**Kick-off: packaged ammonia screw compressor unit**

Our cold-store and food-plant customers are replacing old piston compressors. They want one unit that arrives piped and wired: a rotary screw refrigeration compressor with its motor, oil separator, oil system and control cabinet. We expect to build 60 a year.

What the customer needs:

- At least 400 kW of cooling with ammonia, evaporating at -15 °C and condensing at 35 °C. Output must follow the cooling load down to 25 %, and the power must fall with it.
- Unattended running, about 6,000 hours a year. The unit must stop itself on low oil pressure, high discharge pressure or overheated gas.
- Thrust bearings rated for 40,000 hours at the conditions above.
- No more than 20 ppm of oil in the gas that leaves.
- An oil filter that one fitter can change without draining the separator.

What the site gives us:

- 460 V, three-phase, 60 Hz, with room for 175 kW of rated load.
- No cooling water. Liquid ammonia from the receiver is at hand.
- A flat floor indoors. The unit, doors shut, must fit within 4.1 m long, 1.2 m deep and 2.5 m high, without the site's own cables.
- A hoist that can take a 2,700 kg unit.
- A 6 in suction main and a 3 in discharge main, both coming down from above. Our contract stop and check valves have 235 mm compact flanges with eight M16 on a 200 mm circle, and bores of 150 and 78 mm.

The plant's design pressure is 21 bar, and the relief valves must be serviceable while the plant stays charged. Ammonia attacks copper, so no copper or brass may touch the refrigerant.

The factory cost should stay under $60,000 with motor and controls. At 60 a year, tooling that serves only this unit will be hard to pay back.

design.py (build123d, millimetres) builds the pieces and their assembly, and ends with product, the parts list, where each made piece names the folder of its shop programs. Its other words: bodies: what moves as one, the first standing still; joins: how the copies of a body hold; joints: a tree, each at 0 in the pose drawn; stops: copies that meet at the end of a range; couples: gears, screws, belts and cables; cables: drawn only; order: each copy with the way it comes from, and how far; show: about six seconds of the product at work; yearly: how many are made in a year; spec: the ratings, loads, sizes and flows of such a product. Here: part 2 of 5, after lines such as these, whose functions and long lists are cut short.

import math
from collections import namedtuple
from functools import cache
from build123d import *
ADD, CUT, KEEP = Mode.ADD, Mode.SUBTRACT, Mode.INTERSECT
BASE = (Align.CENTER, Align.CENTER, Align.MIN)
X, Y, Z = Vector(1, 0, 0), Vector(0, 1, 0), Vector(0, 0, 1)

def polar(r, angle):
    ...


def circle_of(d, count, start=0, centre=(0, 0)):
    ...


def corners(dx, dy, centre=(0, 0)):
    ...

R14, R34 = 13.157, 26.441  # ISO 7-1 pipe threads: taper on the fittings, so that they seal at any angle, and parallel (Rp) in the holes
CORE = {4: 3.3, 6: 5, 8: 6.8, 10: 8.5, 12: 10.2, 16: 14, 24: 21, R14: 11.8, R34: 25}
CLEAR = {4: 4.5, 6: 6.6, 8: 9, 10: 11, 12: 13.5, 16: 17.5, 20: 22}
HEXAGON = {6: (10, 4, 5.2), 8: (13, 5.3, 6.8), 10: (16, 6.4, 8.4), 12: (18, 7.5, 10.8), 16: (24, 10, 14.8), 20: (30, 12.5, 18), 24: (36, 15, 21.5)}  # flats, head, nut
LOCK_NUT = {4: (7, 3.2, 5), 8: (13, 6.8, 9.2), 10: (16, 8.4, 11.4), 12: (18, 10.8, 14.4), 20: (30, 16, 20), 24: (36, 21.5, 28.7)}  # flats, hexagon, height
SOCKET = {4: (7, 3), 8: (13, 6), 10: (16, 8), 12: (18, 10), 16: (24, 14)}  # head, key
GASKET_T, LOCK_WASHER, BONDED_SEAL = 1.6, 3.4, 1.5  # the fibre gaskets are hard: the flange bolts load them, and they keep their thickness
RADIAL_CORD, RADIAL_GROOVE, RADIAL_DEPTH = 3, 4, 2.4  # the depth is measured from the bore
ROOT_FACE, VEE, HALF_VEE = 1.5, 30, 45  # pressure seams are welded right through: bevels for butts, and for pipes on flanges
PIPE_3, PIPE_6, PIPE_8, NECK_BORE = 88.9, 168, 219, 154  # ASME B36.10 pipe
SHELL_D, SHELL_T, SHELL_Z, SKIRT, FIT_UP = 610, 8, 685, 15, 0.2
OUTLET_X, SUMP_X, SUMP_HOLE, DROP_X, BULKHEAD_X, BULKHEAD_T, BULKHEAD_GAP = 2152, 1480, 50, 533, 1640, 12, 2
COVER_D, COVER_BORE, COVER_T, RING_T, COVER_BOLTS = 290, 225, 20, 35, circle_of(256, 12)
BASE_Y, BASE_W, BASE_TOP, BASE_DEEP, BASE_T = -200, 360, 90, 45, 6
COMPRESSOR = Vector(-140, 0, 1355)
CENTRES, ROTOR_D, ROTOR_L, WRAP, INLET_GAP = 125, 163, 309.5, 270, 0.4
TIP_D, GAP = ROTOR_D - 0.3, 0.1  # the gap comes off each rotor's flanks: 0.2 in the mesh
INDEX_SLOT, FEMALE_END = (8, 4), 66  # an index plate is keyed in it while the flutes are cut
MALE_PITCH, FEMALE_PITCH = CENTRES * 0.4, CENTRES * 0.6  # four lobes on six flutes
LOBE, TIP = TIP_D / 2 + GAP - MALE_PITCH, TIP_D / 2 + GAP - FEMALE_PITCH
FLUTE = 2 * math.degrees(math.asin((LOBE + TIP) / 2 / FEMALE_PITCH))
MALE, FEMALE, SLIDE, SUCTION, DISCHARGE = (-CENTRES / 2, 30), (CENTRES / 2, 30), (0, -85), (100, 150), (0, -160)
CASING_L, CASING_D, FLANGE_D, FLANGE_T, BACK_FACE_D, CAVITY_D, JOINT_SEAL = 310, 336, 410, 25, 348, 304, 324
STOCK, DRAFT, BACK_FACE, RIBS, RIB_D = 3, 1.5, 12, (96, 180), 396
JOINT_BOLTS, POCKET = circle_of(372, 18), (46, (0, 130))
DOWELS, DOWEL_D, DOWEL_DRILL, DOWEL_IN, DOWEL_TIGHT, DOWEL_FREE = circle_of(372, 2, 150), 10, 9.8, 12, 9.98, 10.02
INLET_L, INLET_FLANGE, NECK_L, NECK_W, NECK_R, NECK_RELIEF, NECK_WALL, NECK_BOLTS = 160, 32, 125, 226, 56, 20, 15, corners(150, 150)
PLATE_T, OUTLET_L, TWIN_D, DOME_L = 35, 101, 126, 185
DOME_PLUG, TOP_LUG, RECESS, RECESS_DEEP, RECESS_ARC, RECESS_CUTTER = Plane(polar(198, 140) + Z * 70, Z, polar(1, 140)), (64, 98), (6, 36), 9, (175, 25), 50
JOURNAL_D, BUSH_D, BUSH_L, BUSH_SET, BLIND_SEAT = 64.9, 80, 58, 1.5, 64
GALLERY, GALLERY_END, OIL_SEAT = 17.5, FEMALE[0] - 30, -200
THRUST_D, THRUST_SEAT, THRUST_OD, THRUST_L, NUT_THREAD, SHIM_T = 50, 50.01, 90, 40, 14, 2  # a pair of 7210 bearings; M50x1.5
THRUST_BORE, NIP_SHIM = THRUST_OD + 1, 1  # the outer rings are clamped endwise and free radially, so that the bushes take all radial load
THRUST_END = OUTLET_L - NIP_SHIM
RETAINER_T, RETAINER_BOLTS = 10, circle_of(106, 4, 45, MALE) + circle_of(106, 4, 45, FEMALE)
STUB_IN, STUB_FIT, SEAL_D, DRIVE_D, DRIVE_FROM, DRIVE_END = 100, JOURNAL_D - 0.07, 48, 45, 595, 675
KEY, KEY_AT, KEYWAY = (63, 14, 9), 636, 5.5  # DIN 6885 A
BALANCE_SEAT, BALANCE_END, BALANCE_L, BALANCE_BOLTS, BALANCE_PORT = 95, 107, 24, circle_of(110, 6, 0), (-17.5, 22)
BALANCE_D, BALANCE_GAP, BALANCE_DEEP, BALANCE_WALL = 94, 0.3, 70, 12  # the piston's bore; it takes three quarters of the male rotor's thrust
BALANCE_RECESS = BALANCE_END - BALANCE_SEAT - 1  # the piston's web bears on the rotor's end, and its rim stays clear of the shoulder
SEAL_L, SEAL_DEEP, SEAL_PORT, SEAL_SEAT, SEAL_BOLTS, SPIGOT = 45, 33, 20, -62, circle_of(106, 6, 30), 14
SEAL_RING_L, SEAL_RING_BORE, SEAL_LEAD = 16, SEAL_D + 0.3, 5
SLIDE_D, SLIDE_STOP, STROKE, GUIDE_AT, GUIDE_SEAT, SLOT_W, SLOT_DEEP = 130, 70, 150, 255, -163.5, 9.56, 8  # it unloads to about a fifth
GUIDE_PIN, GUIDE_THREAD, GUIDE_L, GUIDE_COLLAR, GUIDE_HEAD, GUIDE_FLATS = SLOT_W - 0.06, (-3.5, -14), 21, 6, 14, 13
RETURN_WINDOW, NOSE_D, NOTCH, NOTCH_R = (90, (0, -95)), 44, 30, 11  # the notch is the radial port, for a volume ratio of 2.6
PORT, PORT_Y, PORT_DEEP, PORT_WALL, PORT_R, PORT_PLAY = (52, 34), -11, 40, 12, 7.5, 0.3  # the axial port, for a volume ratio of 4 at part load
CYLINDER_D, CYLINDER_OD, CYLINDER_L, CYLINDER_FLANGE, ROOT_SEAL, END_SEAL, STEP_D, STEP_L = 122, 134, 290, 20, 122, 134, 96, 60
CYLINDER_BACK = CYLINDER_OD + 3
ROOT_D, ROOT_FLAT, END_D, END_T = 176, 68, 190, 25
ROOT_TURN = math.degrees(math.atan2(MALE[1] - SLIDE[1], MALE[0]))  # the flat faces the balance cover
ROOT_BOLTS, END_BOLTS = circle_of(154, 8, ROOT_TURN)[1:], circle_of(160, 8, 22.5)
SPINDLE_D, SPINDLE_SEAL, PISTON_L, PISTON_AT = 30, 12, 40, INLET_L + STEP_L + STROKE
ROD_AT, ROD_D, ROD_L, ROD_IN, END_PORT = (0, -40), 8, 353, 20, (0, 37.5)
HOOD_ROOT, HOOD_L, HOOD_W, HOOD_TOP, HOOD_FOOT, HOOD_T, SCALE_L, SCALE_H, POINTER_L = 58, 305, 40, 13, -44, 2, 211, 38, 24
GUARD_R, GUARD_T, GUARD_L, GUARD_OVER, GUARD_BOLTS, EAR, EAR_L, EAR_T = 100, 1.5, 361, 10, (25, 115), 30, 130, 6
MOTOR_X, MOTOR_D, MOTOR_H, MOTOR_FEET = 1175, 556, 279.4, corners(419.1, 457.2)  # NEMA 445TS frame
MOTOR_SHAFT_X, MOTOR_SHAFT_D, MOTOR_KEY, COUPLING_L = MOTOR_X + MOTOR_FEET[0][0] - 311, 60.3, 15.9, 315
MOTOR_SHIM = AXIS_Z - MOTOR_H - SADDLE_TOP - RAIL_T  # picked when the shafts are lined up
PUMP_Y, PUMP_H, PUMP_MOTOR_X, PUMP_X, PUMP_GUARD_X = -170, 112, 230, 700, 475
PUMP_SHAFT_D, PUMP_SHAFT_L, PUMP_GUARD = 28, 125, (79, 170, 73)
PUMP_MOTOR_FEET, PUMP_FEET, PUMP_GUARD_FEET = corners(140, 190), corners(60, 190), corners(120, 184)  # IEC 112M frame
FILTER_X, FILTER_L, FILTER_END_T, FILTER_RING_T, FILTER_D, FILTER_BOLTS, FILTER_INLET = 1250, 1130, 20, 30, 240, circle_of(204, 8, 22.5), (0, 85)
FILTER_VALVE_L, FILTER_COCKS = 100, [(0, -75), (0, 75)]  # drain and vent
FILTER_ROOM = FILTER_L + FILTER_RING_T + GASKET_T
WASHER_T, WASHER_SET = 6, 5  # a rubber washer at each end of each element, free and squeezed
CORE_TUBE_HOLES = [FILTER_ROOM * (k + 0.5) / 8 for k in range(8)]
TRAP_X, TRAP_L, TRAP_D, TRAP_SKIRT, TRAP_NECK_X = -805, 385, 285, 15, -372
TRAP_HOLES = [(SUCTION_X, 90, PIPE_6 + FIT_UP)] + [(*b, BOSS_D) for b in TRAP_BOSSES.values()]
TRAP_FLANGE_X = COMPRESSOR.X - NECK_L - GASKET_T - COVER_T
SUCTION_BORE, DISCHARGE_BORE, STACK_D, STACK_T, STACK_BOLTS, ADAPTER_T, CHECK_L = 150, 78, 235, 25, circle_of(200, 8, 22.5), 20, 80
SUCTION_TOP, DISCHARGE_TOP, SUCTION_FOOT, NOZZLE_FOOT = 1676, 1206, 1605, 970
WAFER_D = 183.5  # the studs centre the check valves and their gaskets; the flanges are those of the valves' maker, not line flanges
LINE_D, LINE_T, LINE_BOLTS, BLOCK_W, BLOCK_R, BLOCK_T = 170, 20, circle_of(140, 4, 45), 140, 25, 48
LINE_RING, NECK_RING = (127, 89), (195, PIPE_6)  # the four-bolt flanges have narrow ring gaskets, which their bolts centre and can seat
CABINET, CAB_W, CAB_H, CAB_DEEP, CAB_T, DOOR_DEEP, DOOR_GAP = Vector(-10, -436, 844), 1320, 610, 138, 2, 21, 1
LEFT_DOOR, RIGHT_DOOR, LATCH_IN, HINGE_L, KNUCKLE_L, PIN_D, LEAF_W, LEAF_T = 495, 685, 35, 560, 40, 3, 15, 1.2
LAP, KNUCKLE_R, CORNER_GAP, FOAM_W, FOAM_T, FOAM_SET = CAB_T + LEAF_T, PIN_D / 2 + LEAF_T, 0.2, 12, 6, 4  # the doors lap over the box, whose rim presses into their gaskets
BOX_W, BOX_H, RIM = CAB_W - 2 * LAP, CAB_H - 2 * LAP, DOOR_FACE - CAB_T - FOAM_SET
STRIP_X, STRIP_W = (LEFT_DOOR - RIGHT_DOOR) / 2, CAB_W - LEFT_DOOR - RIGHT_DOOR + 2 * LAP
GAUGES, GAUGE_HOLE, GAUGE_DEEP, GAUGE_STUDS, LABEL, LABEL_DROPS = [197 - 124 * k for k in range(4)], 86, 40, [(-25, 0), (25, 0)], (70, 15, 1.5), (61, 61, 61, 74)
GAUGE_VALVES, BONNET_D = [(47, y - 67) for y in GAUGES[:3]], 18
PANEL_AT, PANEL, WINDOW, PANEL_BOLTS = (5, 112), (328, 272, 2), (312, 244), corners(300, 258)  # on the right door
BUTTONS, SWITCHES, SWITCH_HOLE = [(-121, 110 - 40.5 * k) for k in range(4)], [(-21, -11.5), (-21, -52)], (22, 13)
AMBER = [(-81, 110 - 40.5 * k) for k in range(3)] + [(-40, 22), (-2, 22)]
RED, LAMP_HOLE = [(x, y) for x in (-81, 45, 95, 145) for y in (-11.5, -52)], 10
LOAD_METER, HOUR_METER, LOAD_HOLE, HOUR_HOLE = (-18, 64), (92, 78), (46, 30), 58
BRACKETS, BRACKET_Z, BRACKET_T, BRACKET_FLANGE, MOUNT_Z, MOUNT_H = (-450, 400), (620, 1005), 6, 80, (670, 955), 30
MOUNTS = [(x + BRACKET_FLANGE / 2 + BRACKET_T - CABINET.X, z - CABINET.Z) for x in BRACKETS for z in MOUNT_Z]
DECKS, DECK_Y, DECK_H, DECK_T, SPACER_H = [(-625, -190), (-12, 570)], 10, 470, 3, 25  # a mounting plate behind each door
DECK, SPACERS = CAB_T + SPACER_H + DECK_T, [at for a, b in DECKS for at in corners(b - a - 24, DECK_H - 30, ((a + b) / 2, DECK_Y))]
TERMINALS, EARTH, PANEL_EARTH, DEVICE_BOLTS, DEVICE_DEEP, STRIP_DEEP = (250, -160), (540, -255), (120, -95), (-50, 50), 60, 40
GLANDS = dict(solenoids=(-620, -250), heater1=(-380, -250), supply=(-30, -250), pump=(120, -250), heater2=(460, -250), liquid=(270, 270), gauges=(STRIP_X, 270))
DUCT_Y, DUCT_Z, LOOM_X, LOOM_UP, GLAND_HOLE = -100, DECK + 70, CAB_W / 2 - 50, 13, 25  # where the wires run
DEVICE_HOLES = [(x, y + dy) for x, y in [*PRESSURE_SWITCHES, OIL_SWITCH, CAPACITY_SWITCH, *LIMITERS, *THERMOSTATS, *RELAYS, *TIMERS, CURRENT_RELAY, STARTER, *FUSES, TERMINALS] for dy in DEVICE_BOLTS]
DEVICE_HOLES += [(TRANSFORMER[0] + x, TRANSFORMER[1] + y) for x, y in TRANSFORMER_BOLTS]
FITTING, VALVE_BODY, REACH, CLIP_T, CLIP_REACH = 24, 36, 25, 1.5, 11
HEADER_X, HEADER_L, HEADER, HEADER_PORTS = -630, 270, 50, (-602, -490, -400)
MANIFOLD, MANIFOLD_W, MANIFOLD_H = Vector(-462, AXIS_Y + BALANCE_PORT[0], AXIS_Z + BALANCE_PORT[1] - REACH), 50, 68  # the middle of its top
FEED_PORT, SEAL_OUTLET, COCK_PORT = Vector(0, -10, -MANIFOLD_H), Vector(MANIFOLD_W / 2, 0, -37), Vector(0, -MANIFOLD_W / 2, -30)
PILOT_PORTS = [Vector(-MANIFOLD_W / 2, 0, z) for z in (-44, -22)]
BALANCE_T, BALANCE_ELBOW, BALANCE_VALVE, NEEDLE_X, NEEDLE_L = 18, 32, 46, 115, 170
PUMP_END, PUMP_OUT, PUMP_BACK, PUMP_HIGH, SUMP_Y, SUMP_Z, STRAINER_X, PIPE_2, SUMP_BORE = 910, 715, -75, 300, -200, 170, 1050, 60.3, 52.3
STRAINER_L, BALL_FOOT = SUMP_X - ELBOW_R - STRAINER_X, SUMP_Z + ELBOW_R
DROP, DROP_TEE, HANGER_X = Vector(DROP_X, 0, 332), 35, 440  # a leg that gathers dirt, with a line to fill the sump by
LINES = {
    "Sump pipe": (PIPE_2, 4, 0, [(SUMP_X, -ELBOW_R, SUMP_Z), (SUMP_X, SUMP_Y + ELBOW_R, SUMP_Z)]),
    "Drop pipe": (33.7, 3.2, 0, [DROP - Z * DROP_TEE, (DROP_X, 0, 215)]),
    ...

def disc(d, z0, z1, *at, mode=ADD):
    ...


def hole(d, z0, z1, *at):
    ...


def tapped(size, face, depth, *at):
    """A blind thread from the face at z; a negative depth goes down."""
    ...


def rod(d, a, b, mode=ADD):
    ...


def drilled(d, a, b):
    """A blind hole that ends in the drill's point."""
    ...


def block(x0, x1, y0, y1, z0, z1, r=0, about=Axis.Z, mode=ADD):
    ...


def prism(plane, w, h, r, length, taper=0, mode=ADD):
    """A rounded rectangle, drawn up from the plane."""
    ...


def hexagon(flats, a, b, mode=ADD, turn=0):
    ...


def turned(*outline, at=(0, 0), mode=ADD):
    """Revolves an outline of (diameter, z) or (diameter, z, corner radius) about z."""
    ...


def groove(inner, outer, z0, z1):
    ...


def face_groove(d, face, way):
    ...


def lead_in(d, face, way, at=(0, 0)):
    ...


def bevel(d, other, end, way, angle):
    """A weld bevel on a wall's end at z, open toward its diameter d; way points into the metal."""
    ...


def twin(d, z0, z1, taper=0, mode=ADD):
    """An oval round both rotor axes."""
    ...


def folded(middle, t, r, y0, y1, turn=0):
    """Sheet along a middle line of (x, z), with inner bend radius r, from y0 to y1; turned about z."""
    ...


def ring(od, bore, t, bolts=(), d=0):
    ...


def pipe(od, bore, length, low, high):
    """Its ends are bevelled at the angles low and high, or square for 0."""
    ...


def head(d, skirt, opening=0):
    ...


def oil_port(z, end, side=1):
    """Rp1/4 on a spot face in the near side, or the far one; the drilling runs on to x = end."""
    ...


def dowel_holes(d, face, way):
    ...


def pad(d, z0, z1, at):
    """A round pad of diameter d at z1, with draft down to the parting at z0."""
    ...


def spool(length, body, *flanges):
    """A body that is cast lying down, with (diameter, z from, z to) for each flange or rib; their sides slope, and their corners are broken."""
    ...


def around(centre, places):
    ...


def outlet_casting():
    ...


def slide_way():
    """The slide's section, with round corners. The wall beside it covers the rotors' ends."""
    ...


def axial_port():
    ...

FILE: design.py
def make_outlet_housing():
    openings = ((slide_way(), PORT_WALL + 2), (axial_port(), PORT_DEEP))
    with BuildPart() as p:
        add(outlet_casting())
        with BuildPart(mode=KEEP):
            disc(FLANGE_D + 2, 0, PLATE_T)
            twin(TWIN_D, PLATE_T, OUTLET_L)
        hole(BUSH_D, 0, OUTLET_L, MALE, FEMALE)
        hole(THRUST_BORE, THRUST_END - THRUST_L, OUTLET_L, MALE, FEMALE)
        hole(SLIDE_D, PORT_WALL, OUTLET_L, SLIDE)
        for face, depth in openings:
            extrude(face, depth, Z, mode=CUT)
        hole(DOWEL_FREE, 0, PLATE_T, *DOWELS)
        hole(CLEAR[12], 0, PLATE_T, *JOINT_BOLTS)
        tapped(8, OUTLET_L, -18, *RETAINER_BOLTS)
        oil_port(GALLERY, GALLERY_END)
    return p.part


@cache
def discharge_casting():
    with BuildPart() as p:
        turned((0, -STOCK), (FLANGE_D, -STOCK), (FLANGE_D - 3, 42), (356, 168, 70), (0, 172))
        pad(134, 0, DOME_L + STOCK, MALE)
        pad(LINE_D + 4, -STOCK, DOME_L + STOCK, DISCHARGE)
        prism(Plane((0, 195, -STOCK)), 36, 58, 6, TOP_LUG[1] + STOCK, DRAFT)  # it is milled back to a short lug
    return p.part


@cache
def discharge_core():
    with BuildPart() as p:
        turned((0, -40), (CAVITY_D, -40), (CAVITY_D + 6, 148, 55), (0, 150))
        disc(DISCHARGE_BORE, 50, DOME_L + 40, DISCHARGE)
        disc(BUSH_D - 8, 140, DOME_L + 40, MALE)
    return p.part


def recess_path(z):
    """Of the cutter's centre."""
    return Pos(Z * z) * CenterArc((0, 0), FLANGE_D / 2 - RECESS_DEEP + RECESS_CUTTER / 2, *RECESS_ARC)


def make_discharge_housing():
    recess = Pos(Z * RECESS[0]) * SlotArc(recess_path(0), RECESS_CUTTER).face()
    with BuildPart() as p:
        add(discharge_casting())
        add(discharge_core(), mode=CUT)
        block(-FLANGE_D, FLANGE_D, -FLANGE_D, FLANGE_D, 0, DOME_L, mode=KEEP)
        block(-30, 30, FLANGE_D / 2 + 0.5, FLANGE_D, 0, TOP_LUG[0], mode=CUT)
        extrude(recess, RECESS[1] - RECESS[0], Z, mode=CUT)
        face_groove(JOINT_SEAL, 0, 1)
        hole(BUSH_D, 140, DOME_L, MALE)
        lead_in(BUSH_D, DOME_L, -1, MALE)
        dowel_holes(DOWEL_FREE, 0, 1)
        tapped(12, 0, 24, *JOINT_BOLTS)
        tapped(12, DOME_L, -22, *around(DISCHARGE, LINE_BOLTS))
        tapped(8, DOME_L, -19, *around(MALE, SEAL_BOLTS))
        for d, depth in ((R14, 16), (CORE[R14], 55)):
            rod(d, DOME_PLUG.origin + DOME_PLUG.z_dir * 5, DOME_PLUG.origin - DOME_PLUG.z_dir * depth, CUT)
    return p.part


@cache
def cylinder_casting():
    with BuildPart() as p:
        spool(CYLINDER_L, CYLINDER_OD, (END_D, 0, CYLINDER_FLANGE + 2), (ROOT_D, CYLINDER_L - CYLINDER_FLANGE - 2, 0))
    return p.part


def make_unloader_cylinder():
    with BuildPart() as p:
        add(cylinder_casting())
        disc(END_D + 2, 0, CYLINDER_L, mode=KEEP)
        hole(CYLINDER_D, 0, CYLINDER_L - STEP_L)
        lead_in(CYLINDER_D, 0, 1)
        hole(STEP_D, 0, CYLINDER_L)
        for seal, face, way in ((END_SEAL, 0, 1), (ROOT_SEAL, CYLINDER_L, -1)):
            face_groove(seal, face, way)
            groove(CYLINDER_BACK, END_D + 2, face + way * CYLINDER_FLANGE, face + way * (CYLINDER_FLANGE + BACK_FACE))
        prism(Plane(polar(ROOT_FLAT + 20, ROOT_TURN) + Z * CYLINDER_L, polar(1, ROOT_TURN), -Z), 40, END_D, 0, CYLINDER_FLANGE + 2, mode=CUT)
        hole(10, 0, CYLINDER_FLANGE, *END_BOLTS)
        hole(CLEAR[10], CYLINDER_L - CYLINDER_FLANGE, CYLINDER_L, *ROOT_BOLTS)
    return p.part


# Rotors, with the symmetric circular profile

def male_section():
    """Round lobes; their flanks are what the female's round tips trace."""
    flank = [(X * CENTRES + polar(FEMALE_PITCH, 180 - a) - polar(TIP + GAP, 90 - a / 2)).rotate(Axis.Z, 1.5 * (FLUTE - a)) for a in (FLUTE * k for k in (1, 0.85, 0.7, 0.55, 0.4, 0.2))]
    with BuildLine() as lobe:
        Spline(*flank)
        RadiusArc(flank[-1], polar(MALE_PITCH - TIP - GAP, 1.5 * FLUTE), TIP + GAP)
        mirror(about=Plane.XZ)
        ThreePointArc((flank[0].X, -flank[0].Y), (TIP_D / 2, 0), flank[0])
        CenterArc((0, 0), MALE_PITCH - TIP - GAP, 1.5 * FLUTE, 90 - 3 * FLUTE)
    return Face(Wire([e.rotate(Axis.Z, 90 * k) for k in range(4) for e in lobe.edges()]))


def female_section():
    edge = X * FEMALE_PITCH + (polar(FEMALE_PITCH, FLUTE) - X * FEMALE_PITCH).normalized() * (LOBE + GAP)
    with BuildLine() as flute:
        RadiusArc(edge, polar(TIP_D / 2, FLUTE), GAP - TIP)
        mirror(about=Plane.XZ)
        ThreePointArc((edge.X, -edge.Y), (FEMALE_PITCH - LOBE - GAP, 0), edge)
        CenterArc((0, 0), TIP_D / 2, FLUTE, 60 - 2 * FLUTE)
    return Face(Wire([e.rotate(Axis.Z, 60 * k) for k in range(6) for e in flute.edges()]))


def thrust_end(face):
    """From the casing's outlet face at z = face: journal, bearing seat, relief and locknut thread."""
    shoulder, nut = face + THRUST_END - THRUST_L - SHIM_T, face + THRUST_END
    return [(JOURNAL_D, shoulder - 2), (JOURNAL_D - 2, shoulder), (THRUST_SEAT, shoulder), (THRUST_SEAT, nut - 1), (THRUST_D - 2.5, nut - 1), (THRUST_D - 2.5, nut + 2), (THRUST_D, nut + 2),
            (THRUST_D, nut + NUT_THREAD - 1), (SEAL_D, nut + NUT_THREAD)]


@cache
def male_blank():
    with BuildPart() as p:
        turned((0, -BALANCE_END), (48, -BALANCE_END), (50, 1 - BALANCE_END), (50, -BALANCE_SEAT), (JOURNAL_D - 2, -BALANCE_SEAT), (JOURNAL_D, 1 - BALANCE_SEAT), (JOURNAL_D, 0),
               (TIP_D, 0), (TIP_D, ROTOR_L), (0, ROTOR_L))
        tapped(16, -BALANCE_END, 30)
        hole(STUB_FIT, ROTOR_L - STUB_IN, ROTOR_L)
    return p.part


@cache
def female_blank():
    end = thrust_end(CASING_L - INLET_GAP)
    with BuildPart() as p:
        turned((0, -FEMALE_END), (JOURNAL_D - 2, -FEMALE_END), (JOURNAL_D, 1 - FEMALE_END), (JOURNAL_D, 0), (TIP_D, 0), (TIP_D, ROTOR_L), (JOURNAL_D, ROTOR_L), *end, (0, end[-1][1]))
    return p.part


def rotor(blank, section, wrap, end):
    width, deep = INDEX_SLOT
    with BuildPart() as p:
        add(blank)
        block(-JOURNAL_D, JOURNAL_D, -width / 2, width / 2, -end, deep - end, mode=CUT)
        groove(80, ROTOR_D, 0, ROTOR_L)
        add(Solid.extrude_linear_with_rotation(section, (0, 0, 0), (0, 0, ROTOR_L), wrap) - Solid.make_cylinder(40, ROTOR_L))
    return p.part


def make_male_rotor(): return rotor(male_blank(), male_section(), -WRAP, BALANCE_END)
def make_female_rotor(): return rotor(female_blank(), female_section(), WRAP * 4 / 6, FEMALE_END)


STUB_AT = INLET_GAP + ROTOR_L - STUB_IN

def make_drive_shaft():
    with BuildPart() as p:
        turned((0, 0), (JOURNAL_D - 2, 0), (JOURNAL_D, 2), *thrust_end(CASING_L - STUB_AT), (SEAL_D, DRIVE_FROM - STUB_AT - SEAL_LEAD),
               (DRIVE_D, DRIVE_FROM - STUB_AT), (DRIVE_D, DRIVE_END - STUB_AT - 1), (DRIVE_D - 2, DRIVE_END - STUB_AT), (0, DRIVE_END - STUB_AT))
        with BuildSketch(Plane((0, DRIVE_D / 2 - KEYWAY, KEY_AT - STUB_AT), Z, Y)):
            SlotOverall(*KEY[:2])
        extrude(amount=KEYWAY, mode=CUT)
    return p.part


BUSH_HOLE, BUSH_BORE = GALLERY - BUSH_SET, 65.08  # the bore closes to 65 when the bush is pressed in and warm


def make_journal_bush():  # bought ready lined
    with BuildPart() as p:
        turned((BUSH_BORE, 0), (BUSH_D + 0.08, 0), (BUSH_D + 0.08, BUSH_L - 2), (BUSH_D - 1.5, BUSH_L), (BUSH_BORE, BUSH_L))
        groove(BUSH_D - 5, BUSH_D + 2, BUSH_HOLE - 6, BUSH_HOLE + 6)
        rod(6, (-BUSH_D, 0, BUSH_HOLE), (BUSH_D, 0, BUSH_HOLE), CUT)
        block(-BUSH_BORE / 2 - 1, BUSH_BORE / 2 + 1, -5, 5, 6, BUSH_L - 6, mode=CUT)  # spreader grooves
    return p.part

def make_seal_ring():  # it throttles the seal's oil, and so keeps the chamber full and above the gas pressure
    with BuildPart() as p:
        turned((SEAL_RING_BORE, 0), (BUSH_D + 0.06, 0), (BUSH_D + 0.06, SEAL_RING_L - 2), (BUSH_D - 1.5, SEAL_RING_L), (SEAL_RING_BORE, SEAL_RING_L))
    return p.part


def make_bearing_retainer():
    with BuildPart() as p:
        twin(130, 0, RETAINER_T)
        hole(78, 0, RETAINER_T, MALE, FEMALE)
        hole(SLIDE_D + 4, 0, RETAINER_T, SLIDE)
        hole(CLEAR[8], 0, RETAINER_T, *RETAINER_BOLTS)
    return p.part


def make_balance_piston():
    od, web = BALANCE_D - BALANCE_GAP, BALANCE_L - BALANCE_RECESS
    with BuildPart() as p:
        turned((CLEAR[16], 0), (od - 2, 0), (od, 1), (od, BALANCE_L), (50.05, BALANCE_L), (50.05, web), (CLEAR[16], web))
    return p.part


def spigot(bore):
    """Outline from the tip to the joint face at z = 0, with its O-ring groove."""
    floor = bore - 2 * RADIAL_DEPTH
    return [(bore - 2, -SPIGOT), (bore - 0.1, 2 - SPIGOT), (bore - 0.1, -8), (floor, -8), (floor, RADIAL_GROOVE - 8), (bore - 0.1, RADIAL_GROOVE - 8), (bore - 0.1, 0)]


def make_balance_cover():
    with BuildPart() as p:
        turned((0, -SPIGOT), *spigot(BALANCE_D), (124, 0), (124, BALANCE_T - 0.5), (123, BALANCE_T), (0, BALANCE_T))
        for d, z in ((R14, BALANCE_T - 16), (CORE[R14], -SPIGOT)):
            hole(d, BALANCE_T, z, (BALANCE_PORT[0], -BALANCE_PORT[1]))
        hole(CLEAR[8], 0, BALANCE_T, *BALANCE_BOLTS)
    return p.part


def make_seal_housing():
    with BuildPart() as p:
        turned((68, -SPIGOT), *spigot(BUSH_D), (130, 0), (130, SEAL_L - 1), (128, SEAL_L), (SEAL_D + 1, SEAL_L), (SEAL_D + 1, SEAL_DEEP), (68, SEAL_DEEP))
        hole(CLEAR[8], 0, SEAL_L, *SEAL_BOLTS)
        for d, x in ((22, SEAL_SEAT), (R14, SEAL_SEAT + 16), (CORE[R14], 0)):
            rod(d, (-70, 0, SEAL_PORT), (x, 0, SEAL_PORT), CUT)
    return p.part


# Capacity control

SLIDE_SCALLOPS, SCALLOP_D, SLIDE_OD = [(x - SLIDE[0], y - SLIDE[1]) for x, y in (MALE, FEMALE)], ROTOR_D + 0.2, SLIDE_D - 0.2
SLOT = (GUIDE_AT - STROKE - 2, GUIDE_AT + 2)


def slide_blank():
    with BuildPart() as p:
        disc(NOSE_D, 0, SLIDE_STOP)
        disc(SLIDE_OD, SLIDE_STOP, CASING_L)
        tapped(24, 0, 36)
    return p.part


def notch(ahead=0):
    """A vee in the slide's outlet end, at the level of its axis."""
    reach = NOTCH + 5
    return (Plane.XZ * FilletPolyline(*[(x, CASING_L - NOTCH + ahead + abs(x)) for x in (-reach, 0, reach)], radius=NOTCH_R)).edges()


def make_slide_valve():
    vee = Face(Wire(notch()).close())
    with BuildPart() as p:
        add(slide_blank())
        hole(SCALLOP_D, 0, CASING_L, *SLIDE_SCALLOPS)
        extrude(vee, SLIDE_D, Y, mode=CUT)
        with BuildSketch(Plane((0, SLOT_DEEP - SLIDE_D / 2, sum(SLOT) / 2), Z, -Y)):
            SlotCenterToCenter(SLOT[1] - SLOT[0], SLOT_W)
        extrude(amount=SLOT_DEEP, mode=CUT)
    return p.part


def guide_blank():
    top, end = GUIDE_THREAD
    with BuildPart() as p:
        turned((0, -GUIDE_L), (GUIDE_PIN - 1, -GUIDE_L), (GUIDE_PIN, 0.5 - GUIDE_L), (GUIDE_PIN, end), (12, end + 1.25), (12, top), (GUIDE_PIN, top), (GUIDE_PIN, 0), (18, 0), (18, GUIDE_HEAD), (0, GUIDE_HEAD))
    return p.part


def guide_hexagon():
    return Pos(Z * GUIDE_COLLAR) * RegularPolygon(GUIDE_FLATS / 2, 6, major_radius=False).face()


def make_guide_screw():  # its plain pin keeps the slide from turning
    head = guide_hexagon()
    with BuildPart() as p:
        add(guide_blank())
        hole(20, GUIDE_COLLAR, GUIDE_HEAD)
        extrude(head, GUIDE_HEAD - GUIDE_COLLAR, Z)
    return p.part


SPINDLE_END = -PISTON_AT - PISTON_L - 33


def make_spindle():
    with BuildPart() as p:
        turned((0, SPINDLE_END), (20, SPINDLE_END), (24, SPINDLE_END + 2), (24, -PISTON_AT), (SPINDLE_D, -PISTON_AT), (SPINDLE_D, 0), (19.5, 0), (19.5, 6), (24, 6), (24, 28), (20, 30), (0, 30))
        groove(20.9, SPINDLE_D, -PISTON_AT - SPINDLE_SEAL - 1.25, -PISTON_AT - SPINDLE_SEAL + 1.25)
    return p.part


def make_unloader_piston():
    with BuildPart() as p:
        turned((24.1, 0), (CYLINDER_D - 2, 0), (CYLINDER_D - 0.2, 2), (CYLINDER_D - 0.2, PISTON_L - 2), (CYLINDER_D - 2, PISTON_L), (24.1, PISTON_L))
        groove(CYLINDER_D - 2 * RADIAL_DEPTH, CYLINDER_D, (PISTON_L - RADIAL_GROOVE) / 2, (PISTON_L + RADIAL_GROOVE) / 2)
        tapped(ROD_D, 0, ROD_IN + 2, ROD_AT)
    return p.part


def make_end_plate():
    with BuildPart() as p:
        add(ring(END_D, 0, END_T, END_BOLTS, CLEAR[10]))
        hole(R14, 0, END_T, ROD_AT, END_PORT)
    return p.part


def make_indicator_rod(): return ring(ROD_D, 0, ROD_L)


# The indicator's pieces have their origin where the rod leaves the end plate
SHOULDER = ROD_L - POINTER_L - ROD_IN + PISTON_AT + PISTON_L - INLET_L - CYLINDER_L - END_T  # the pointer's reading edge, beyond the end plate at full load
TICKS = [(-SHOULDER + STROKE * k / 10, 8 if k % 5 else 13) for k in range(11)]


def bar(x0, x1, y0, y1, z0, z1, d=0):
    with BuildPart() as p:
        block(x0, x1, y0, y1, z0, z1)
        if d:
            rod(d, X * x0, X * x1, CUT)
    return p.part


def make_indicator_block(): return bar(-HOOD_ROOT, 0, -HOOD_W / 2, HOOD_W / 2, -45, 30, ROD_D + 2)
def make_indicator_end(): return bar(-HOOD_ROOT - SCALE_L - 30, -HOOD_ROOT - SCALE_L, -14, HOOD_W / 2 - HOOD_T, HOOD_FOOT, -9)


def make_indicator_pointer():
    """A set screw from below holds it where it is zeroed."""
    with BuildPart() as p:
        add(bar(-POINTER_L, 0, -8, 14, -30, 8, ROD_D + 0.1))
        hole(6, -30, 0, (-POINTER_L / 2, 0))
    return p.part


def make_indicator_hood():
    side, top = (HOOD_W - HOOD_T) / 2, HOOD_TOP - HOOD_T / 2
    with BuildPart() as p:
        folded([(-side, -3), (-side, top), (side, top), (side, HOOD_FOOT)], HOOD_T, HOOD_T, HOOD_ROOT, HOOD_ROOT + HOOD_L, 90)
    return p.part


def make_indicator_scale():
    with BuildPart() as p:
        block(-HOOD_ROOT - SCALE_L, -HOOD_ROOT, -SCALE_H / 2, SCALE_H / 2, 0, HOOD_T)
        for x, half in TICKS:
            block(x - 0.1, x + 0.1, -half, half, HOOD_T - 0.3, HOOD_T, mode=CUT)
    return p.part


# Guards

def make_guard_bracket():
    r = GUARD_R - 2 * GUARD_T
    side = r - EAR_T / 2
    with BuildPart() as p:
        with BuildSketch():
            SlotCenterToCenter(EAR, 2 * r - 2, rotation=90)
            with GridLocations(2 * r, 0, 2, 1):
                Rectangle(4 * EAR_T + 8, EAR + 2 * EAR_T, mode=CUT)
        extrude(amount=EAR_T)
        folded([(-side, EAR_L), (-side, EAR_T / 2), (side, EAR_T / 2), (side, EAR_L)], EAR_T, EAR_T, -EAR / 2, EAR / 2)
        hole(60, 0, EAR_T)
        hole(CLEAR[8], 0, EAR_T, *SEAL_BOLTS)
        for z in GUARD_BOLTS:
            rod(6, (-GUARD_R, 0, z), (GUARD_R, 0, z), CUT)
    return p.part


def guard_half(r):
    """The halves lap over the bracket's ears, at y = -EAR / 2."""
    with BuildPart() as p:
        add(ring(2 * r, 2 * (r - GUARD_T), GUARD_L))
        block(-r, r, -r, 0, 0, GUARD_L, mode=CUT)
        for x in (-r, r - GUARD_T):
            block(x, x + GUARD_T, -EAR, 0, 0, GUARD_L)
        for z in GUARD_BOLTS:
            rod(CLEAR[6], (-r, -EAR / 2, z + GUARD_OVER), (r, -EAR / 2, z + GUARD_OVER), CUT)
    return p.part


def make_upper_guard(): return guard_half(GUARD_R)
def make_lower_guard(): return guard_half(GUARD_R - GUARD_T)


def make_pump_guard():
    """One half, lying on its side: y is up, z runs toward the shaft."""
    half, high, deep = PUMP_GUARD
    with BuildPart() as p:
        folded([(1, -34), (1, 1), (high, 1), (high, deep)], CAB_T, CAB_T, 3 - half, half - 3, 90)
        folded([(-half, deep), (-half, 1), (half, 1), (half, deep)], CAB_T, CAB_T, 4, high - 3)
        rod(PUMP_SHAFT_D + 6, (-half - 1, PUMP_H, deep), (half + 1, PUMP_H, deep), CUT)
        for x, y in PUMP_GUARD_FEET[1::2]:
            rod(CLEAR[6], (x, 0, deep - y), (x, CAB_T, deep - y), CUT)
    return p.part


# Suction trap, stacks and lines

def make_trap_shell():
    with BuildPart() as p:
        add(pipe(TRAP_D, TRAP_D - 2 * SHELL_T, TRAP_L, HALF_VEE, VEE))
        for x, angle, d in TRAP_HOLES:
            rod(d, Z * (x - TRAP_X), Z * (x - TRAP_X) + polar(TRAP_D, 180 - angle), CUT)
    return p.part


def square_plate(w, r, bore, bolts, size, t):
    with BuildPart() as p:
        prism(Plane.XY, w, w, r, t)
        hole(bore, 0, t)
        hole(CLEAR[size], 0, t, *bolts)
    return p.part


def make_suction_adapter():
    with BuildPart() as p:
        add(ring(STACK_D, SUCTION_BORE, ADAPTER_T, STACK_BOLTS, CLEAR[16]))
        rod(6, Z * ADAPTER_T / 2, (STACK_D, 0, ADAPTER_T / 2), CUT)
    return p.part


def make_suction_nozzle():
    """It is welded into the shell first. The flange sits close over the shell, so their seam is welded from inside the bore."""
    length = SUCTION_TOP - STACK_T - SUCTION_FOOT
    with BuildPart() as p:
        add(ring(PIPE_6, NECK_BORE, length))
        bevel(NECK_BORE, PIPE_6, length, -1, HALF_VEE)
    return p.part


def make_trap_flange(): return square_plate(NECK_W, NECK_R, NECK_BORE, NECK_BOLTS, 16, COVER_T)
def make_neck_gasket(): return ring(*NECK_RING, GASKET_T)
def make_block_flange(): return square_plate(BLOCK_W, BLOCK_R, DISCHARGE_BORE, LINE_BOLTS, 12, BLOCK_T)
def make_block_gasket(): return ring(*LINE_RING, GASKET_T)
def make_trap_head(): return head(TRAP_D, TRAP_SKIRT, PIPE_6 + FIT_UP)
def make_trap_neck(): return pipe(PIPE_6, NECK_BORE, TRAP_FLANGE_X - TRAP_NECK_X, 0, HALF_VEE)
def make_suction_flange(): return ring(STACK_D, SUCTION_BORE, STACK_T, STACK_BOLTS, 16)
def make_discharge_flange(): return ring(STACK_D, DISCHARGE_BORE, STACK_T, STACK_BOLTS, 16)
def make_discharge_adapter(): return ring(STACK_D, DISCHARGE_BORE, ADAPTER_T, STACK_BOLTS, CLEAR[16])
def make_suction_gasket(): return ring(WAFER_D, SUCTION_BORE, GASKET_T)
def make_discharge_gasket(): return ring(WAFER_D, DISCHARGE_BORE, GASKET_T)
def make_line_gasket(): return ring(*LINE_RING, GASKET_T)
def make_line_flange(): return ring(LINE_D, DISCHARGE_BORE, LINE_T, LINE_BOLTS, CLEAR[12])
def make_elbow_flange(): return ring(LINE_D, DISCHARGE_BORE, LINE_T, LINE_BOLTS, 12)
def make_filter_shell(): return pipe(PIPE_8, PIPE_8 - 16, FILTER_L, HALF_VEE, HALF_VEE)
def make_filter_end(): return ring(PIPE_8, 27, FILTER_END_T, [FILTER_INLET], 27)
def make_filter_gasket(): return ring(FILTER_D, 165, GASKET_T, FILTER_BOLTS, CLEAR[12])


def make_filter_cover():
    with BuildPart() as p:
        add(ring(FILTER_D, 0, COVER_T, FILTER_BOLTS, CLEAR[12]))
        hole(R14, 0, COVER_T, *FILTER_COCKS)
    return p.part


def make_filter_ring():
    with BuildPart() as p:
        add(ring(FILTER_D, 165, FILTER_RING_T))
        tapped(12, FILTER_RING_T, -21, *FILTER_BOLTS)
    return p.part


def make_core_tube():
    with BuildPart() as p:
        add(ring(38, 32, FILTER_ROOM - WASHER_SET / 2))
        for z in CORE_TUBE_HOLES:
            rod(14, (-20, 0, z), (20, 0, z), CUT)
    return p.part


def make_oil_header():
    with BuildPart() as p:
        block(0, HEADER_L, -HEADER / 2, HEADER / 2, -HEADER / 2, HEADER / 2)
        rod(CORE[R34], (0, 0, 0), X * HEADER_L, CUT)
        rod(R34, (0, 0, 0), X * 18, CUT)
        hole(13, 0, HEADER, *[(x - HEADER_X, 0) for x in HEADER_PORTS])
    return p.part


MANIFOLD_PORTS = [(17, FEED_PORT, Z, 28), (17, SEAL_OUTLET, -X, 25), *[(7, at, X, 25) for at in PILOT_PORTS], (R34, Vector(), -Z, 50), (R14, COCK_PORT, Y, 25)]  # size, mouth, way, depth
PORT_THREAD = 16


def make_oil_manifold():
    with BuildPart() as p:
        prism(Plane.XY, MANIFOLD_W, MANIFOLD_W, 0, -MANIFOLD_H)
        for d, at, way, depth in MANIFOLD_PORTS:
            drilled(CORE.get(d, d), at, at + way * depth)
            if d in CORE:
                rod(d, at, at + way * PORT_THREAD, CUT)
    return p.part


def line(name):
    """A tube of LINES, with its start at the origin."""
    d, wall, r, points = LINES[name]
    points = [Vector(q) - Vector(points[0]) for q in points]
    with BuildPart() as p:
        with BuildLine():
            FilletPolyline(*points, radius=r) if r else Line(*points)
        with BuildSketch(Plane(points[0], z_dir=points[1])):
            Circle(d / 2)
            Circle(d / 2 - wall, mode=CUT)
        sweep()
    return p.part


def make_sump_pipe(): return line("Sump pipe")
def make_drop_pipe(): return line("Drop pipe")
def make_level_tube(): return line("Level tube")
def make_pump_inlet_pipe(): return line("Pump inlet pipe")
def make_pump_outlet_pipe(): return line("Pump outlet pipe")
def make_spill_pipe(): return line("Spill pipe")
def make_feed_pipe(): return line("Feed pipe")
def make_bearing_riser(): return line("Bearing riser")
def make_bearing_tube(): return line("Bearing tube")
def make_manifold_riser(): return line("Manifold riser")
def make_balance_tube(): return line("Balance tube")
def make_load_pilot_tube(): return line("Load pilot tube")
def make_unload_pilot_tube(): return line("Unload pilot tube")
def make_lower_line(): return line("Lower line")
def make_seal_tube(): return line("Seal tube")
def make_solenoid_riser(): return line("Solenoid riser")
def make_cylinder_tube(): return line("Cylinder tube")
def make_drain_tube(): return line("Drain tube")
def make_return_tube(): return line("Return tube")
def make_injection_tube(): return line("Injection tube")
def make_bypass_tube(): return line("Bypass tube")

# Cabinet

def tray(w, h, deep):
    """The outer face lies on z = 0; the four flanges reach to z = deep. They lap at the corners, which are welded shut."""
    face = math.copysign(CAB_T / 2, deep)
    for a, b, reach, turn in ((w, h, h / 2 - CAB_T - CORNER_GAP, 0), (h, w, w / 2, 90)):
        side, (low, high) = (a - CAB_T) / 2, sorted((4.5 * face, deep))
        folded([(-side, deep), (-side, face), (side, face), (side, deep)], CAB_T, CAB_T, 2 * CAB_T - b / 2, b / 2 - 2 * CAB_T, turn)
        with Locations(Z * low), PolarLocations(side, 2, turn):
            Box(CAB_T, 2 * reach, high - low, align=BASE)


def make_cabinet_box():
    with BuildPart() as p:
        tray(BOX_W, BOX_H, RIM)
        block(STRIP_X - STRIP_W / 2, STRIP_X + STRIP_W / 2, -BOX_H, BOX_H, CAB_DEEP, RIM, mode=CUT)
        hole(CLEAR[8], 0, CAB_T, *MOUNTS)
        hole(CLEAR[6], 0, CAB_T, EARTH)
        hole(GLAND_HOLE, 0, CAB_T, *GLANDS.values())
    return p.part

def deck(x0, x1):
    with BuildPart() as p:
        block(x0, x1, DECK_Y - DECK_H / 2, DECK_Y + DECK_H / 2, 0, DECK_T)
        for d, places in ((CLEAR[6], SPACERS), (4, DEVICE_HOLES)):
            hole(d, 0, DECK_T, *[at for at in places if x0 < at[0] < x1])
    return p.part


def make_left_mounting_plate(): return deck(*DECKS[0])
def make_right_mounting_plate(): return deck(*DECKS[1])


def make_left_door():
    with BuildPart() as p:
        tray(LEFT_DOOR, CAB_H, -DOOR_DEEP)
        hole(19.3, 0, -CAB_T, (LEFT_DOOR / 2 - LATCH_IN, 0))
    return p.part


def make_right_door():
    with BuildPart() as p:
        tray(RIGHT_DOOR, CAB_H, -DOOR_DEEP)
        hole(19.3, 0, -CAB_T, (LATCH_IN - RIGHT_DOOR / 2, 0))
        prism(Plane(PANEL_AT), *WINDOW, 3, -CAB_T, mode=CUT)
        hole(CLEAR[4], 0, -CAB_T, *around(PANEL_AT, PANEL_BOLTS))
    return p.part


def make_gauge_strip():
    """Its lips stand up into the doors' gaskets."""
    side, lip, half = (STRIP_W + CAB_T) / 2, RIM - CAB_DEEP, BOX_H / 2 - CAB_T
    with BuildPart() as p:
        folded([(-side, lip), (-side, -CAB_T / 2), (side, -CAB_T / 2), (side, lip)], CAB_T, CAB_T, -half, half)
        hole(GAUGE_HOLE, 0, -CAB_T, *[(0, y) for y in GAUGES])
        hole(BONNET_D + 0.5, 0, -CAB_T, *GAUGE_VALVES)
    return p.part


def make_gauge_label():
    with BuildPart() as p:
        prism(Plane.XY, *LABEL[:2], 2, LABEL[2])
    return p.part


def make_instrument_panel():
    with BuildPart() as p:
        prism(Plane.XY, *PANEL[:2], 3, PANEL[2])
        for at, size in [(at, SWITCH_HOLE) for at in BUTTONS + SWITCHES] + [(LOAD_METER, LOAD_HOLE)]:
            prism(Plane(at), *size, 0, PANEL[2], mode=CUT)
        for d, at in ((LAMP_HOLE, AMBER + RED), (HOUR_HOLE, [HOUR_METER]), (CLEAR[4], PANEL_BOLTS)):
            hole(d, 0, PANEL[2], *at)
    return p.part


def make_cabinet_bracket():
    face, (low, high) = CABINET.Y + MOUNT_H, (z - SHELL_Z for z in BRACKET_Z)
    with BuildPart() as p:
        folded([(face + BRACKET_T / 2, BRACKET_FLANGE), (face + BRACKET_T / 2, BRACKET_T / 2), (-170, BRACKET_T / 2)], BRACKET_T, 8, low, high)
        hole(SHELL_D, 0, BRACKET_T)
        for z in MOUNT_Z:
            at = Vector(face, z - SHELL_Z, BRACKET_FLANGE / 2 + BRACKET_T)
            rod(CLEAR[8], at, at + X * BRACKET_T, CUT)
    return p.part


# Bought fasteners and seals

@cache
def make_bolt(size, length):
    with BuildPart() as p:
        hexagon(HEXAGON[size][0], (0, 0, 0), Z * HEXAGON[size][1])
        disc(size, -length, 0)
    return p.part


@cache
def make_screw(size, length):
    with BuildPart() as p:
        disc(SOCKET[size][0], 0, size)
        disc(size, -length, 0)
        hexagon(SOCKET[size][1], Z * size, Z * size * 0.45, CUT)
    return p.part


@cache
def make_nut(size):
    with BuildPart() as p:
        hexagon(HEXAGON[size][0], (0, 0, 0), Z * HEXAGON[size][2])
        hole(size, 0, size)
    return p.part


@cache
def make_lock_nut(size):
    flats, body, height = LOCK_NUT[size]
    with BuildPart() as p:
        hexagon(flats, (0, 0, 0), Z * body)
        turned((0, body), (0.94 * flats, body), (0.8 * flats, height), (0, height))
        hole(size, 0, height)
    return p.part


@cache
def make_stud(size, length):
    with BuildPart() as p:
        disc(size, -length, 0)
    return p.part


def make_set_screw(length):
    with BuildPart() as p:
        turned((0, 0), (6, 0), (6, 0.6 - length), (4.8, -length), (0, -length))
        hexagon(3, (0, 0, 0), Z * -3.5, CUT)
    return p.part


def make_weld_nut():
    with BuildPart() as p:
        hexagon(9, (0, 0, 0), Z * 3.5)
        hole(4, 0, 3.5)
    return p.part


def make_o_ring(bore, cord):
    with BuildPart() as p:
        Torus((bore + cord) / 2, cord / 2)
    return p.part


def make_key():
    with BuildPart() as p:
        with BuildSketch():
            SlotOverall(*KEY[:2])
        extrude(amount=KEY[2])
    return p.part


def make_motor_shim():
    with BuildPart() as p:
        prism(Plane.XY, 70, 70, 5, MOTOR_SHIM)
        block(-11, 50, -11, 11, 0, MOTOR_SHIM, 10, mode=CUT)
    return p.part


def make_dowel(length): return ring(DOWEL_D, 0, length)
def make_thrust_shim(): return ring(62, THRUST_D + 0.1, SHIM_T)  # picked to set the rotor's end gap
def make_nip_shim(): return ring(THRUST_OD, 80, NIP_SHIM)  # picked so that the retainer nips the outer rings by 0.05
def make_bonded_seal(): return ring(18, 12.7, BONDED_SEAL)
def make_lock_washer(): return ring(25.4, 17, LOCK_WASHER)
def make_earth_washer(): return ring(11, 6.4, 0.7)
def make_bearing_inner(): return ring(69.8, THRUST_D, THRUST_L)
def make_bearing_outer(): return ring(THRUST_OD, 70, THRUST_L)
def make_seal_head(): return ring(62, SEAL_D - 0.08, 31)
def make_seal_seat(): return ring(68.08, SEAL_D + 1, 10)


def make_locknut():
    with BuildPart() as p:
        add(ring(68, THRUST_D, 11))
        with PolarLocations(34, 4):
            Box(5, 6, 30, mode=CUT)
    return p.part


# Bought units

def make_motor():
    """Open drip-proof. z runs along the shaft from the middle of the feet, y is up."""
    r = MOTOR_D / 2
    with BuildPart() as p:
        turned((0, -385), (300, -385, 10), (MOTOR_D - 50, -350, 30), (MOTOR_D - 8, -290, 40), (MOTOR_D, -175), (MOTOR_D - 8, -175), (MOTOR_D - 8, 200), (MOTOR_D - 8, 330, 60), (400, 395, 20), (0, 395))
        with BuildSketch(Plane.XY.offset(-165)):
            Polygon((-r, -MOTOR_H), (r, -MOTOR_H), (r, 190), (r - 130, r + 2), (130 - r, r + 2), (-r, 190), align=None)
            fillet(vertices().group_by(Axis.Y)[-1], 120)
        extrude(amount=315)
        block(-r, r, -MOTOR_H, 25 - MOTOR_H, -250, 250)
        for x in (-r, r):
            block(x - 35, x + 35, 118, 182, -150, 140, mode=CUT)  # air outlets
            for y in (-250, -230, -210):
                block(x - 20, x + 20, y, y + 14, -150, 140, mode=CUT)  # louvres
            block(x - 2, x + 2, -72, -68, -165, 150, mode=CUT)
        for angle in (35, 145, 215, 325):  # end shield bolts
            at = polar(r - 14, angle)
            for way in (-Z, Z):
                rod(40, at + way * 325, at + way * 170)
                hexagon(24, at + way * 325, at + way * 337)
        block(r, r + 120, -120, 100, -120, 110, 12, Axis.X)  # terminal box
        rod(40, Y * r, Y * (r + 14))
        add(Solid.make_torus(32, 8, Plane(Y * (r + 48), z_dir=(-0.7, 0, 0.7))))
        hole(MOTOR_SHAFT_D + 0.1, -385, 0)
        for z, x in MOTOR_FEET:
            rod(CLEAR[20], (x, -MOTOR_H, z), (x, 25 - MOTOR_H, z), CUT)
    return p.part


def make_motor_shaft():
    with BuildPart() as p:
        disc(MOTOR_SHAFT_D, 0, MOTOR_X - MOTOR_SHAFT_X)
        block(-MOTOR_KEY / 2, MOTOR_KEY / 2, 0, MOTOR_SHAFT_D / 2 + 7, 5, 85)
    return p.part


def make_coupling():
    """Two keyed hubs, flexible discs and a spacer."""
    motor_at = MOTOR_SHAFT_X - COMPRESSOR.X - DRIVE_FROM
    with BuildPart() as p:
        for d, z0, z1 in ((85, 0, COUPLING_L), (150, 65, 100), (150, 205, 240), (100, 240, COUPLING_L)):
            disc(d, z0, z1)
        hole(DRIVE_D - 0.04, 0, DRIVE_END - DRIVE_FROM + 1)
        block(-KEY[1] / 2, KEY[1] / 2, 0, DRIVE_D / 2 + 3.8, 0, DRIVE_END - DRIVE_FROM, mode=CUT)
        hole(MOTOR_SHAFT_D - 0.04, motor_at, COUPLING_L)
        block(-MOTOR_KEY / 2, MOTOR_KEY / 2, 0, MOTOR_SHAFT_D / 2 + 7.3, motor_at, COUPLING_L, mode=CUT)
    return p.part


def make_pump_motor():
    axis = Z * PUMP_H
    with BuildPart() as p:
        rod(216, axis - X * 165, axis + X * 160)
        fillet(p.edges().filter_by(GeomType.CIRCLE), 40)
        block(-90, 90, -110, 110, 0, 12, 6)
        block(-70, 70, -50, 50, 0, 30)
        block(-45, 95, -165, -90, 50, 215, 14, Axis.Y)
        disc(18, PUMP_H, PUMP_H + 114)
        add(Solid.make_torus(16, 4, Plane(axis + Z * 131, z_dir=Y)))  # lifting eye
        rod(PUMP_SHAFT_D + 0.1, axis + X * 100, axis + X * 160, CUT)
        hole(CLEAR[10], 0, 12, *PUMP_MOTOR_FEET)
    return p.part


def make_pump_coupling():
    with BuildPart() as p:
        disc(80, 0, 100)
        for z in (0, 55):
            hole(PUMP_SHAFT_D - 0.04, z, z + 45)
            block(-4, 4, 0, PUMP_SHAFT_D / 2 + 3.3, z, z + 45, mode=CUT)
    return p.part


def make_pump_shaft():
    """With its key, at z = 0; the motor's is alike."""
    with BuildPart() as p:
        disc(PUMP_SHAFT_D, 0, PUMP_SHAFT_L)
        block(-4, 4, 0, PUMP_SHAFT_D / 2 + 3, 2, 42)
    return p.part


def make_oil_pump():
    origin = Vector(PUMP_X, PUMP_Y, BASE_TOP)
    inlet, outlet, spill = (Vector(LINES[name][3][k]) - origin for name, k in (("Pump inlet pipe", -1), ("Pump outlet pipe", 0), ("Spill pipe", 0)))
    axis, tee = Z * PUMP_H, Vector(outlet.X, 0, outlet.Z)
    with BuildPart() as p:
        for d, x0, x1 in ((105, -140, -90), (134, -104, -90), (120, -90, 75), (136, 75, 95), (84, 95, 152), (114, 120, 135), (114, 137, 152)):  # seal housing, barrel, cover and inlet flanges
            rod(d, axis + X * x0, axis + X * x1)
        for y, z in circle_of(112, 6):
            hexagon(13, axis + Vector(95, y, z), axis + Vector(102, y, z))
        block(-50, 75, -110, 110, 0, 12)  # angle foot
        block(63, 75, -110, 110, 0, 70)
        block(-45, 63, -50, 50, 0, 80, 8)
        turned((0, PUMP_H), (92, PUMP_H), (92, 172), (116, 172), (116, 184), (76, 184), (76, 240, 14), (44, 240), (44, 262), (0, 262), at=(tee.X, 0))  # outlet, with the relief valve
        for end, d in ((spill, 42.4), (outlet, 33.7)):  # bolted companion flanges
            way = (end - tee).normalized()
            rod(d + 14, tee, end - way * 20)
            rod(d + 46, end - way * 36, end - way * 14)
            rod(d, tee, end)
        for d, mode in ((PIPE_2, ADD), (SUMP_BORE, CUT)):  # swan neck
            neck = [Wire.make_circle(d / 2, Plane(at, Y, X)) for at in (axis + X * 152, inlet - X * 12)]
            add(Solid.make_loft(neck), mode=mode)
            rod(d, inlet - X * 12, inlet, mode)
        rod(SUMP_BORE, axis, axis + X * 152, CUT)
        hole(40, PUMP_H, tee.Z + 20, (tee.X + 5, 0))
        rod(35, spill, tee, CUT)
        rod(27, outlet, tee, CUT)
        rod(PUMP_SHAFT_D + 0.1, axis - X * 140, axis - X * 110, CUT)
        hole(CLEAR[10], 0, 12, *PUMP_FEET)
    return p.part


def square_flange(plane, w, t, head):
    """A bolted flange or cover of a bought unit."""
    prism(plane, w, w, w / 7, t)
    for x, y in corners(0.72 * w, 0.72 * w):
        hexagon(head, plane.from_local_coords((x, y, t)), plane.from_local_coords((x, y, t + 0.6 * head)))


def make_oil_strainer():
    basket = Z * 193
    with BuildPart() as p:
        disc(70, 0, STRAINER_L)
        for z, way in ((60, -Z), (270, Z)):
            square_flange(Plane(Z * z, X, way), 110, 40, 15)
        rod(105, basket + X * 45, basket - X * 85)
        square_flange(Plane(basket - X * 85, Y, -X), 130, 20, 18)
        hexagon(36, basket - X * 105, basket - X * 130)
        hole(SUMP_BORE, 0, STRAINER_L)
    return p.part


def make_ball_valve():
    top, spigot_d = SHELL_Z - SHELL_D / 2 - BALL_FOOT, SUMP_HOLE - FIT_UP
    with BuildPart() as p:
        turned((SUMP_BORE, 0), (PIPE_2, 0), (PIPE_2, 45), (105, 52, 6), (105, 112, 6), (PIPE_2, 119), (PIPE_2, top), (spigot_d, top), (spigot_d, top + SHELL_T), (45, top + SHELL_T), (45, top - 8), (SUMP_BORE, top - 12))
        rod(18, (0, -45, 82), (0, -78, 82))
        block(-10, 10, -84, -78, -30, 95, 4, Axis.Y)
    return p.part


def make_drop_tee():
    top = SHELL_Z - SHELL_D / 2 + SHELL_T - DROP.Z
    with BuildPart() as p:
        turned((0, -DROP_TEE), (44, -DROP_TEE), (44, 25), (33.7, 28), (33.7, top), (0, top))
        rod(32, (0, 0, 0), -X * DROP_TEE)
        rod(17, (0, 0, 0), -X * DROP_TEE, CUT)
        hole(27, -DROP_TEE, top)
    return p.part


def make_stop_cock():
    with BuildPart() as p:
        hexagon(36, (0, 0, 0), Z * 50)
        turned((0, 50), (26, 50), (24, 75), (0, 75))
    return p.part


def make_tube_clip(d):
    """The tube runs along y, and lies on z = 0."""
    a, b = Vector(0, -6, d / 2), Vector(0, 6, d / 2)
    with BuildPart() as p:
        rod(d + 2 * CLIP_T, a, b)
        block(-d, d, -6, 6, -CLIP_T, d / 2, mode=CUT)
        block(d / 2, d / 2 + CLIP_T, -6, 6, 0, d / 2)
        block(d / 2, d / 2 + CLIP_REACH + 8, -6, 6, 0, CLIP_T)
        rod(d, a, b, CUT)
        hole(CLEAR[6], 0, CLIP_T, (d / 2 + CLIP_REACH, 0))
    return p.part


def make_filter_valve():
    middle = FILTER_VALVE_L / 2
    with BuildPart() as p:
        turned(*[(d, middle + side * z) for side in (-1, 1) for d, z in ((27, middle), (33.7, middle), (33.7, 25), (60, 20))[::-side]])
        rod(14, (0, -25, middle), (0, -50, middle))
        block(-9, 9, -55, -50, middle - 12, middle + 100, 4, Axis.Y)
    return p.part
